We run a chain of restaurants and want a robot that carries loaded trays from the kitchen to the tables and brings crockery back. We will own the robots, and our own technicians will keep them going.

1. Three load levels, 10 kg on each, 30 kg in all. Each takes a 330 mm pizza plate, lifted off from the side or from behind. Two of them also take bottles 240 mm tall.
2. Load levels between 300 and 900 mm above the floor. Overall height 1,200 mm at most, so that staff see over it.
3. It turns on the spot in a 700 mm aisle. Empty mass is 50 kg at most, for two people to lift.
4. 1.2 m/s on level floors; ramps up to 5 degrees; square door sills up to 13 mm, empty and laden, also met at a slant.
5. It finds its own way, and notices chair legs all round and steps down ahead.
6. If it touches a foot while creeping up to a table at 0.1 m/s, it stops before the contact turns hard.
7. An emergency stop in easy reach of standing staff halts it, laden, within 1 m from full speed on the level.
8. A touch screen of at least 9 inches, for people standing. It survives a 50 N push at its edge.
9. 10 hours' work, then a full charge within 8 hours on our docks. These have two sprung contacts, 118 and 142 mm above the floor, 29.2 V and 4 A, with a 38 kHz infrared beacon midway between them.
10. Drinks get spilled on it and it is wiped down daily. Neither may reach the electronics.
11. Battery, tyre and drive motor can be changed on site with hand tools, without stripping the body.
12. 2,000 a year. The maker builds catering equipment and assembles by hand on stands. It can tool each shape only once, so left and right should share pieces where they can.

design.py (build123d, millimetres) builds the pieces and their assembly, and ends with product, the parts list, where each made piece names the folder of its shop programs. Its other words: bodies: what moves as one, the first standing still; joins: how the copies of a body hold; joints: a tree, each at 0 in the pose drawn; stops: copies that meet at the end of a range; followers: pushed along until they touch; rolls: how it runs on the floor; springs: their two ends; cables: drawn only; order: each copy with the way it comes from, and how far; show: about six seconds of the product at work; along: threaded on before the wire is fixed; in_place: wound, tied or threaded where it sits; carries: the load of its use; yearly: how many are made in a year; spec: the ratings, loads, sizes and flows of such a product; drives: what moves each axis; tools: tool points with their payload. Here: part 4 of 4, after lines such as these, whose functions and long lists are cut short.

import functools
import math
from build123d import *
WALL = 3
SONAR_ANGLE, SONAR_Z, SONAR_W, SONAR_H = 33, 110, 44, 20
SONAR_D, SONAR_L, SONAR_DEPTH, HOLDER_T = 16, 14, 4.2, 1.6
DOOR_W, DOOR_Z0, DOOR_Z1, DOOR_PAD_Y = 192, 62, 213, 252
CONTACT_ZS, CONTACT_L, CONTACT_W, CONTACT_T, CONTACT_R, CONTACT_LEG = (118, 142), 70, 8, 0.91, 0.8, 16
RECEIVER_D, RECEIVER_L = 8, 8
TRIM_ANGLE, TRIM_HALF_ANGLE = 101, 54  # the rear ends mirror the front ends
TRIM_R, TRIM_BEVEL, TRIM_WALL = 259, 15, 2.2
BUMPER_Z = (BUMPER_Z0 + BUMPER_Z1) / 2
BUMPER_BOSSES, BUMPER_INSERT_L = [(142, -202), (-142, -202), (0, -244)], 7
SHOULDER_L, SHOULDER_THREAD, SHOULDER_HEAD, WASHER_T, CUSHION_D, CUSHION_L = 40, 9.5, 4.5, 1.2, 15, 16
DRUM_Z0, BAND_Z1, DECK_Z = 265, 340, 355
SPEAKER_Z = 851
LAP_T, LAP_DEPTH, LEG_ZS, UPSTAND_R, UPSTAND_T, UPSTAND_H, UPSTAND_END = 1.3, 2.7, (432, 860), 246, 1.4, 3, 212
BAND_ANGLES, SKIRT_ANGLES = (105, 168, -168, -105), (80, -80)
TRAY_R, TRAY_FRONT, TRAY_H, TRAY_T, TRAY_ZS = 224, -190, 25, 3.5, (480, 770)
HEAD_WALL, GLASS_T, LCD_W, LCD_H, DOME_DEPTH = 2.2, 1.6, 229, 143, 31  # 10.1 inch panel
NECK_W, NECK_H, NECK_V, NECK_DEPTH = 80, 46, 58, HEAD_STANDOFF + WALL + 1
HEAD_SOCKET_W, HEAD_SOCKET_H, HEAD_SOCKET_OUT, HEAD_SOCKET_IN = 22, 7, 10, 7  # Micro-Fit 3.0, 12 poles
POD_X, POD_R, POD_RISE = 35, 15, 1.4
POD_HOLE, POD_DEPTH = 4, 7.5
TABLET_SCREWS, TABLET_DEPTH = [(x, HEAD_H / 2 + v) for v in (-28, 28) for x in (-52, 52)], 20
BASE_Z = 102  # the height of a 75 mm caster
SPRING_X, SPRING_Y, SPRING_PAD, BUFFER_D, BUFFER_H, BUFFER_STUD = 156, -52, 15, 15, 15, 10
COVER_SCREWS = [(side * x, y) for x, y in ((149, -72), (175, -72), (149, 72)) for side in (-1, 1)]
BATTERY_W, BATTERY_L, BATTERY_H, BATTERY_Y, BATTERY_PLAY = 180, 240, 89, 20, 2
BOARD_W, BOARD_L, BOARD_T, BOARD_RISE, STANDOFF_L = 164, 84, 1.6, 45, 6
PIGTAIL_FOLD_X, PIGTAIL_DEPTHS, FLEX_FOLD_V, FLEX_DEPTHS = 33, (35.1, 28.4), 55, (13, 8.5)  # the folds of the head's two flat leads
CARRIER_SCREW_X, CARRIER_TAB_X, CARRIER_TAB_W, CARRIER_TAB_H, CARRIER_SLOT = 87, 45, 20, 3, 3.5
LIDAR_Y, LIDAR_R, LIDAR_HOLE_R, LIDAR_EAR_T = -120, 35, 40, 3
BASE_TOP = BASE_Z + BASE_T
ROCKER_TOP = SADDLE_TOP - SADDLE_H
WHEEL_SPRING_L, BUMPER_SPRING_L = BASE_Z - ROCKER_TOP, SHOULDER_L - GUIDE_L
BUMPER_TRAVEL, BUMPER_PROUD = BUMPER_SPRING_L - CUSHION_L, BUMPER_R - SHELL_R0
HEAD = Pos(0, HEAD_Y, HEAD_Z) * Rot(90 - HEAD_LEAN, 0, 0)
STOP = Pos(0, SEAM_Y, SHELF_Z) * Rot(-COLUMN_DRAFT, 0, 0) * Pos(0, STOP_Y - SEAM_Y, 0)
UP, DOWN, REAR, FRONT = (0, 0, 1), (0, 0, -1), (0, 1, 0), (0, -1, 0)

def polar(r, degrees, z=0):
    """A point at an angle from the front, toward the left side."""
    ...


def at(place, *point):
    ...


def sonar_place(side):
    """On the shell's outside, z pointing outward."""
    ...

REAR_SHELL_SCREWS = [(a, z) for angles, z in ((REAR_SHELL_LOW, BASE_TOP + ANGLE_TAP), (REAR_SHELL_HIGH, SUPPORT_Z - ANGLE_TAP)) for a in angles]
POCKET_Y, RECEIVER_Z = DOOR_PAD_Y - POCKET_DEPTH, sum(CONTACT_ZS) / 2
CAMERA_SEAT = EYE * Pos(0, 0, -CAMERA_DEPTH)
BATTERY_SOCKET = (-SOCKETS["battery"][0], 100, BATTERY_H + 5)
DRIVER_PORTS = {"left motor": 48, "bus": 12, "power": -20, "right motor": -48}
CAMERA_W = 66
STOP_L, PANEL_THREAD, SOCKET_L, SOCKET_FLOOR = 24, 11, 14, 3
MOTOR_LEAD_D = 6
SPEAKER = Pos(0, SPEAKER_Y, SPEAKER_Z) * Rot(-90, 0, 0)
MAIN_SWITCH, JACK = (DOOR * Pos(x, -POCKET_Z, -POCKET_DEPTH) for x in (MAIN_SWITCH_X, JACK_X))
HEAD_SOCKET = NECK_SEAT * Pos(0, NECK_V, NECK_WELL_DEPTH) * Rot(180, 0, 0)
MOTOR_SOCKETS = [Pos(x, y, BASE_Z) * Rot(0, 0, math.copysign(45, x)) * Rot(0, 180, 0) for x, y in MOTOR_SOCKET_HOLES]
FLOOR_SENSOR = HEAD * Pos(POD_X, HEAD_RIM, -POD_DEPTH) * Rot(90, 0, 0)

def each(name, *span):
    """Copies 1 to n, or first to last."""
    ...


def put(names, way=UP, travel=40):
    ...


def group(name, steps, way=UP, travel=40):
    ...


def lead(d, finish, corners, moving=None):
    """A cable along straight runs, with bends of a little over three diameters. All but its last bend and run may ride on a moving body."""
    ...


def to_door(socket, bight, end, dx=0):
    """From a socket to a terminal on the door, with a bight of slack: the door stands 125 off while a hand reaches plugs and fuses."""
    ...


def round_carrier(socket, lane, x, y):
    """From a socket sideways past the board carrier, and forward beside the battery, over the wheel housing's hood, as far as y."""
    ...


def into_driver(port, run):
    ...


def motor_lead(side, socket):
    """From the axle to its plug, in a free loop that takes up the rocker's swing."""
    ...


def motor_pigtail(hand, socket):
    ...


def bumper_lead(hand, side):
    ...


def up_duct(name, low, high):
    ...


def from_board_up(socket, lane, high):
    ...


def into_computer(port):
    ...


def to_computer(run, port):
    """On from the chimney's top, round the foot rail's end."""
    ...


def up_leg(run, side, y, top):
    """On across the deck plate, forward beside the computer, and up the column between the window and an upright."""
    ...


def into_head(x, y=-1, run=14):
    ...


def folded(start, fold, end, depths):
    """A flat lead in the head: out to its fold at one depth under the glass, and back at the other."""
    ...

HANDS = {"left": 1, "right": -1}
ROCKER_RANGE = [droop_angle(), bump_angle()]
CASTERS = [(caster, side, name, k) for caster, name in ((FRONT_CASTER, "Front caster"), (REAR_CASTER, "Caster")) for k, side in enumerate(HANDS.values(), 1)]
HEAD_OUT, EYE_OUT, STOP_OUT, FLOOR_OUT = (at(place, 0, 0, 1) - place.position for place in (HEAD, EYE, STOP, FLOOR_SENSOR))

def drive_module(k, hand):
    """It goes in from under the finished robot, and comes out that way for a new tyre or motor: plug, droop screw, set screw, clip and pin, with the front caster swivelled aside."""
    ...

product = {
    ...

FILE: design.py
    "stops": [
        *({"joint": f"{hand} suspension", "at": end, "between": pair} for k, hand in enumerate(HANDS, 1)
          for end, pair in zip(ROCKER_RANGE, ([f"{hand.title()} rocker-1", f"Droop cushion-{k}"], [f"{hand.title()} rocker-1", f"Bump cushion-{k}"]))),
        {"joint": "bumper", "at": 0, "between": ["Shoulder screw-1", "Bumper guide-1"]},
        {"joint": "bumper", "at": BUMPER_TRAVEL, "between": ["Bumper washer-1", "Bumper cushion-1"]},
    ],
    "springs": [
        *({"copy": f"Wheel spring-{k}", "from": [f"{hand} rocker", [side * SPRING_X, SPRING_Y, ROCKER_TOP]], "to": ["frame", [side * SPRING_X, SPRING_Y, BASE_Z]]}
          for k, (hand, side) in enumerate(HANDS.items(), 1)),
        *({"copy": f"Bumper spring-{k}", "from": ["bumper", [x, y + WASHER_T, BUMPER_Z]], "to": ["frame", [x, y + WASHER_T + BUMPER_SPRING_L, BUMPER_Z]]}
          for k, (x, y) in enumerate(BUMPER_BOSSES, 1)),
    ],
    "drives": [
        *({"joint": f"{hand} wheel", "by": [f"Hub motor stator-{k}", f"Hub motor rotor-{k}"], "rated": 6, "peak": 15, "speed": 834, "brake": False} for k, hand in enumerate(HANDS, 1)),
        {"joint": "lidar", "by": ["Lidar base-1", "Lidar rotor-1"], "rated": 0.005, "peak": 0.01, "speed": 3600, "brake": False},
    ],
    "rolls": {"along": list(FRONT), "wheels": [["left wheel", "Tyre-1"], ["right wheel", "Tyre-2"],
                                               *([f"caster roll {n}", f"{name} wheel-{k}"] for n, (_, _, name, k) in enumerate(CASTERS, 1))]},
    "tools": [{"on": name, "at": [0, 0, z], "payload_kg": 10} for name, z in (("Deck cover-1", DECK_Z), ("Tray-1", TRAY_ZS[0] + TRAY_T), ("Tray-2", TRAY_ZS[1] + TRAY_T))],
    "carries": [{"on": [name], "newtons": 100} for name in ("Deck cover-1", "Tray-1", "Tray-2")],
    # Supply rails
    #   25.6 V, 23 A peak: battery -> 25 A fuse on the power board -> drive relay -> motor driver (2 x 2.5 mm2)
    #   25.6 V, 2 A: that fuse -> 5 A fuse -> main switch -> converters, the driver's logic, and both contacts of the stop button
    #   12 V, 3.25 A at most with the 5 V rail: 5 A converter on the power board -> navigation computer, Android board
    #   5 V, 0.5 A: regulator on the power board -> its controller, ultrasonic sensors, dock receiver; the computer's USB ports feed lidar and camera
    #   29.2 V, 4 A in: charging strips and socket -> a plug and a diode each -> 7.5 A fuse -> battery; neither the battery nor a charger in the socket reaches the strips
    #   In the dock the controller puts computers, screen and lidar to sleep; if 10 W stay on, 3.66 of the 4 A are left for the battery
    #   The frame is bonded to the power board's ground by one of the board's standoffs
    # Drive relay: 150 ohm charge the driver's capacitors first, and the controller closes the relay when they are full; it reads the break contact, and won't start on a welded one
    # Stop button: one contact opens the driver's enable line, and the driver brakes at 1 m/s2, which the laden tyres hold down to a friction of 0.29: 0.32 m from 0.8 m/s, 0.72 m and 1.2 s
    #   from 1.2 m/s. On a slope the robot keeps to 0.4 m/s. The other contact cuts the relay's coil, which a capacitor holds in for 2.3 s.
    #   The driver then shorts the windings, so that the loaded robot creeps at 0.07 m/s at most on 5 degrees. Switched off, it rolls freely. There is no friction brake
    # Hub motors: three phases, Hall sensors and encoder in one cable each, through a plug under the base plate to the motor driver, which is commanded over RS-485 and speeds up at 0.8 m/s2 at most
    #   In curves the robot keeps to 0.5 m/s2 sideways, so that the body stays upright on its casters
    # Bumper switches: wired through the power board to the driver's forward-limit input, which brakes at once and still lets the robot back away; the controller reads them too
    # Ultrasonic sensors and dock receiver: inputs of the power board's controller, which commands a stop and leaves the relay closed
    # Display, speaker and floor sensor: the Android board. The floor sensor sees the floor from 0.3 to 1.8 m ahead, and a step down or a low obstacle stops the robot
    "cables": [
        lead(7, "red", [*round_carrier("battery", 205, -114, 0)[:3], *(Vector(BATTERY_SOCKET) + Vector(x, BATTERY_Y, BASE_TOP) for x in (-57, -11))]),
        lead(7, "red", [*round_carrier("drive", 205, -122, 0)[:3], *((x, into_driver("power", 25)[0].Y, 171) for x in (-122, DRIVER_PORTS["power"])), *into_driver("power", 25)]),
        lead(4, "grey", [*round_carrier("bus", 180, 122, -100), (122, -176, 140), *into_driver("bus", 35)]),
        *(lead(MOTOR_LEAD_D, "black", motor_lead(side, socket), f"{hand} rocker") for (hand, side), socket in zip(HANDS.items(), MOTOR_SOCKETS)),
        *(lead(MOTOR_LEAD_D, "black", motor_pigtail(hand, socket)) for hand, socket in zip(HANDS, MOTOR_SOCKETS)),
        *(lead(3, "yellow", bumper_lead(hand, side)) for hand, side in HANDS.items()),
        *(lead(3, "blue", [*round_carrier(f"{hand} sonar", 185, side * 127, -140), *(at(sonar_place(side), 0, 0, -SONAR_DEPTH - SONAR_L - run) for run in (14, 0))])
          for hand, side in HANDS.items()),
        *(lead(3, colour, to_door("charge", pole, Vector(-CONTACT_L / 2, DOOR_PAD_Y - CONTACT_LEG, z), dx))
          for z, pole, dx, colour in zip(CONTACT_ZS, ("minus", "plus"), (2.5, -2.5), ("black", "red"))),
        lead(4, "black", to_door("jack", "jack", at(JACK, 0, 0, -13))),
        lead(4, "red", to_door("switch", "switch", at(MAIN_SWITCH, 0, 0, -17))),
        lead(3, "white", to_door("dock", "dock", Vector(0, DOOR_PAD_Y - WALL - RECEIVER_L, RECEIVER_Z))),
        lead(4, "red", to_computer(from_board_up("computer", 195, 298), "power")),
        lead(4, "grey", to_computer(from_board_up("serial", 180, 306), "serial")),
        lead(4, "black", to_computer([polar(LIDAR_R, 165, 221) + Vector(0, LIDAR_Y), (60, 100, 221), *up_duct("lidar", 221, 290)], "lidar")),
        lead(4, "black", to_computer([*(at(CAMERA_SEAT, x, 0, 7) for x in (CAMERA_W / 2, 62)), (140, -130, 195), *up_duct("camera", 195, 290)], "camera")),
        lead(4, "red", [*up_leg(from_board_up("head", 190, 331), -1, -215, 888), *into_head(-2.7)]),
        lead(4, "yellow", [*up_leg(from_board_up("stop", 200, 337), -1, -210, 894), (-34, -187, 922), *(at(STOP, 0, y, 3 - STOP_L) for y in (-42, -6))]),
        lead(4, "blue", [*up_leg(into_computer("network")[::-1], 1, -212, 888), *into_head(2.7)]),
        *(lead(1.5, colour, [*into_head(x, 2.5, 8)[::-1], (x, -210, 885), (3 * x, -210, SPEAKER_Z), at(SPEAKER, 3 * x, 0, 18)]) for x, colour in ((-1, "black"), (1, "white"))),
        # The socket's ribbon of 12 cores and the display's flex lie folded, and are plugged in before board and display go into place
        lead(1, "black", [at(HEAD_SOCKET, 0, 0, -HEAD_SOCKET_IN), *folded((0, NECK_V), (PIGTAIL_FOLD_X, NECK_V), (0, NECK_V), PIGTAIL_DEPTHS), at(HEAD, 0, NECK_V, -TABLET_DEPTH - 5)]),
        lead(1.5, "grey", [at(FLOOR_SENSOR, 0, 0, -5), at(HEAD, POD_X, NECK_V, -POD_DEPTH), at(HEAD, POD_X, NECK_V, BOARD_T - TABLET_DEPTH)]),
        lead(0.4, "orange", [at(HEAD, 0, 106, BOARD_T - TABLET_DEPTH), *folded((0, 106), (0, FLEX_FOLD_V), (0, 125), FLEX_DEPTHS), at(HEAD, 0, 125, -GLASS_T - 4.2)]),
    ],
    # The robot is built on a stand, and its wheels go in last. The power board's sockets face the door, which goes on when every lead is plugged in
    "order": [
        put("Base plate-1"), put(each("Lead grommet", 2)), put(each("Motor socket", 2), DOWN), put(each("Motor socket nut", 2)),
        put(each("Angle", 1), DOWN), put(each("Angle screw", 2), DOWN), put(each("Angle", 2, 3)), put(each("Angle screw", 3, 6)),
        put(each("Bumper guide", 3), DOWN, 80), put(each("Guide screw", 6)), put(each("Bumper cushion", 3), FRONT),
        put(each("Post", 4)), put(each("Post screw", 4), DOWN),
        put(each("Rubber buffer", 3, 4), DOWN), put(each("Bump cushion", 2), DOWN), put(each("Pivot fork", 2), DOWN, 90), put(each("Fork screw", 8)),
        put(each("Wheel housing", 2), UP, 80), put(each("Housing screw", 4), UP, 80),
        *group("motor driver", [put("Driver sled-1"), put("Motor driver-1", FRONT), put(each("Driver screw", 4), FRONT), put("Battery pad-1", REAR)], UP, 120), put(each("Sled screw", 2), DOWN),
        put("Battery strap-1", UP, 120), put(each("Strap screw", 4), UP, 120),
        *group("support plate", [put("Support plate-1"), put(each("Angle", 4, 9), DOWN), put(each("Angle screw", 7, 18), DOWN), put("Grommet-1"),
                                 put(["Lidar base-1", "Lidar rotor-1"]), put(each("Lidar screw", 3)),
                                 put("Depth camera-1", EYE_OUT), put(each("Camera screw", 2), -EYE_OUT)], UP, 60),
        *group("lower front shell", [put("Lower front shell-1"), put("Camera pane-1", -EYE_OUT),
                                     *(put(f"{name}-{k}", polar(way, side * SONAR_ANGLE)) for k, side in enumerate(HANDS.values(), 1)
                                       for name, way in (("Sonar holder", -1), ("Ultrasonic sensor", -1), ("Sonar mesh", 1)))], UP, 240),
        put(each("Shell screw", 4)),
        *group("top cover", [put("Top cover-1"), {"put": ["Cover seal-1"], "in_place": "wound"}], UP, 60), put(each("Cover screw", len(COVER_SCREWS))),
        put(each("Shoulder screw", 3), REAR, 55), put(each("Bumper spring", 3), FRONT), put(each("Bumper washer", 3), FRONT),
        *group("bumper", [put("Bumper-1"), put(each("Bumper insert", 3), REAR)], FRONT, 160),
        put(each("Switch spacer", 4), DOWN, 60), *(put([f"Bumper switch-{k}", f"Switch plunger-{k}"], DOWN) for k in (1, 2)), put(each("Switch screw", 4), DOWN),
        put(each("Slot spacer", 4), UP, 60),
        *group("column frame", [put("Deck plate-1"), put(each("Upright", 2)), put(each("Foot rail", 2), REAR), put(["Cross member-1", "Head bracket-1"], FRONT, 60)], UP, 60),
        put(each("Deck bolt", 4), UP, 90), put("Grommet-2"), put("Navigation computer-1", UP, 90), put(each("Computer screw", 4), UP, 90),
        put(each("Angle", 10, 15)), put(each("Angle screw", 19, 30)),
        put(each("Tray arm", 4), REAR), put(each("Arm bolt", 8), FRONT),
        *group("front shell", [put("Front shell-1"), put("Speaker-1", REAR, 60), put(each("Speaker screw", 4), REAR, 60)], FRONT, 260),
        put(each("Column screw", 4), REAR), *(put(f"Skirt screw-{k}", polar(1, a)) for k, a in enumerate(SKIRT_ANGLES, 1)),
        *group("head", [put("Head back-1"), put(each("Neck insert", 4), -HEAD_OUT), put("Head socket-1", -HEAD_OUT),
                        put("Android board-1", HEAD_OUT), put(each("Android board screw", 4), HEAD_OUT),
                        *group("bezel", [put("Head bezel-1"), put("Floor sensor-1", -FLOOR_OUT, 20)], HEAD_OUT), put(each("Case screw", 4), -HEAD_OUT), put("Touch display-1", HEAD_OUT)], HEAD_OUT, 60),
        put(each("Neck screw", 4), -HEAD_OUT), put("Head plug-1", -HEAD_OUT),
        {"group": "deck", "steps": [put("Deck cover-1"), put("Rear band-1", DOWN), put(each("Deck screw", 4), DOWN, 90)]},
        {"put": ["@deck"], "path": [[0, 0, UPSTAND_H + 1], [0, 480, 0]]},
        *(put(f"Band screw-{k}", polar(1, a)) for k, a in enumerate(BAND_ANGLES, 1)),
        *group("rear cover", [put("Rear cover-1"), put("Stop button-1", STOP_OUT), {"put": ["Stop button nut-1"], "path": [list(-STOP_OUT * (STOP_L - 2)), [0, -120, 0]]}], REAR, 480),
        put(each("Rear cover screw", 4), REAR), put(each("Column screw", 5, 6), REAR, 60),
        *(put(f"{name}-{k}", polar(1, side * TRIM_ANGLE), 120) for k, side in enumerate(HANDS.values(), 1) for name in ("Upper trim", "Upper panel")),
        put(each("Tray", 2)), put(each("Tray screw", 12)), put(each("Tray mat", 2)),
        put("Battery-1", REAR, 380),

        {"group": "power board", "steps": [put("Board carrier-1"), put(each("Standoff", 6), FRONT), put("Battery pad-2", FRONT), put("Power board-1", REAR), put(each("Board screw", 6), REAR)]},
        {"put": ["@power board"], "path": [[0, 0, CARRIER_TAB_H + 0.2], [0, 140, 0]]}, put(each("Carrier screw", 2), REAR, 120),
        put("Lower rear shell-1", REAR, 150), *(put(f"Rear shell screw-{k}", polar(1, a)) for k, (a, _) in enumerate(REAR_SHELL_SCREWS, 1)),
        *(put(f"{name}-{k}", polar(1, side * TRIM_ANGLE), 120) for k, side in enumerate(HANDS.values(), 1) for name in ("Lower trim", "Lower panel", "Side strip")),
        *group("battery door", [put("Battery door-1"), put([*each("Charging strip", 2), "Main switch-1", "Charge socket-1"], REAR), put(["Socket nut-1", "Dock receiver-1"], FRONT)], REAR, 50),
        put(each("Door screw", 3), REAR),
        *(step for k, hand in enumerate(HANDS, 1) for step in drive_module(k, hand)), put(each("Motor plug", 2), DOWN, 15),
        *(put([f"{name} {part}-{k}" for part in ("plate", "fork", "wheel")], DOWN, 110) for _, _, name, k in CASTERS), put([*each("Front caster screw", 8), *each("Caster screw", 8)], DOWN, 110),
    ],
    "show": [
        {"light": True, "move": {"lidar": 360}, "seconds": 0.6},
        {"move": {"roll": 700, "lidar": 1440}, "seconds": 2.2},
        {"move": {"roll": 740, "lidar": 1800, "bumper": BUMPER_TRAVEL}, "seconds": 0.6},
        {"move": {"roll": 700, "lidar": 2160, "bumper": 0, **{f"caster swivel {k}": 180 for k in range(1, 5)}}, "seconds": 0.8},
        {"move": {"roll": 0, "lidar": 3240}, "seconds": 2},
    ],
    "spec": {"size": [2 * TRIM_R, None, 1050], "grams": 45000, "volts": 25.6, "watts": 45, "run_hours": 10},
}
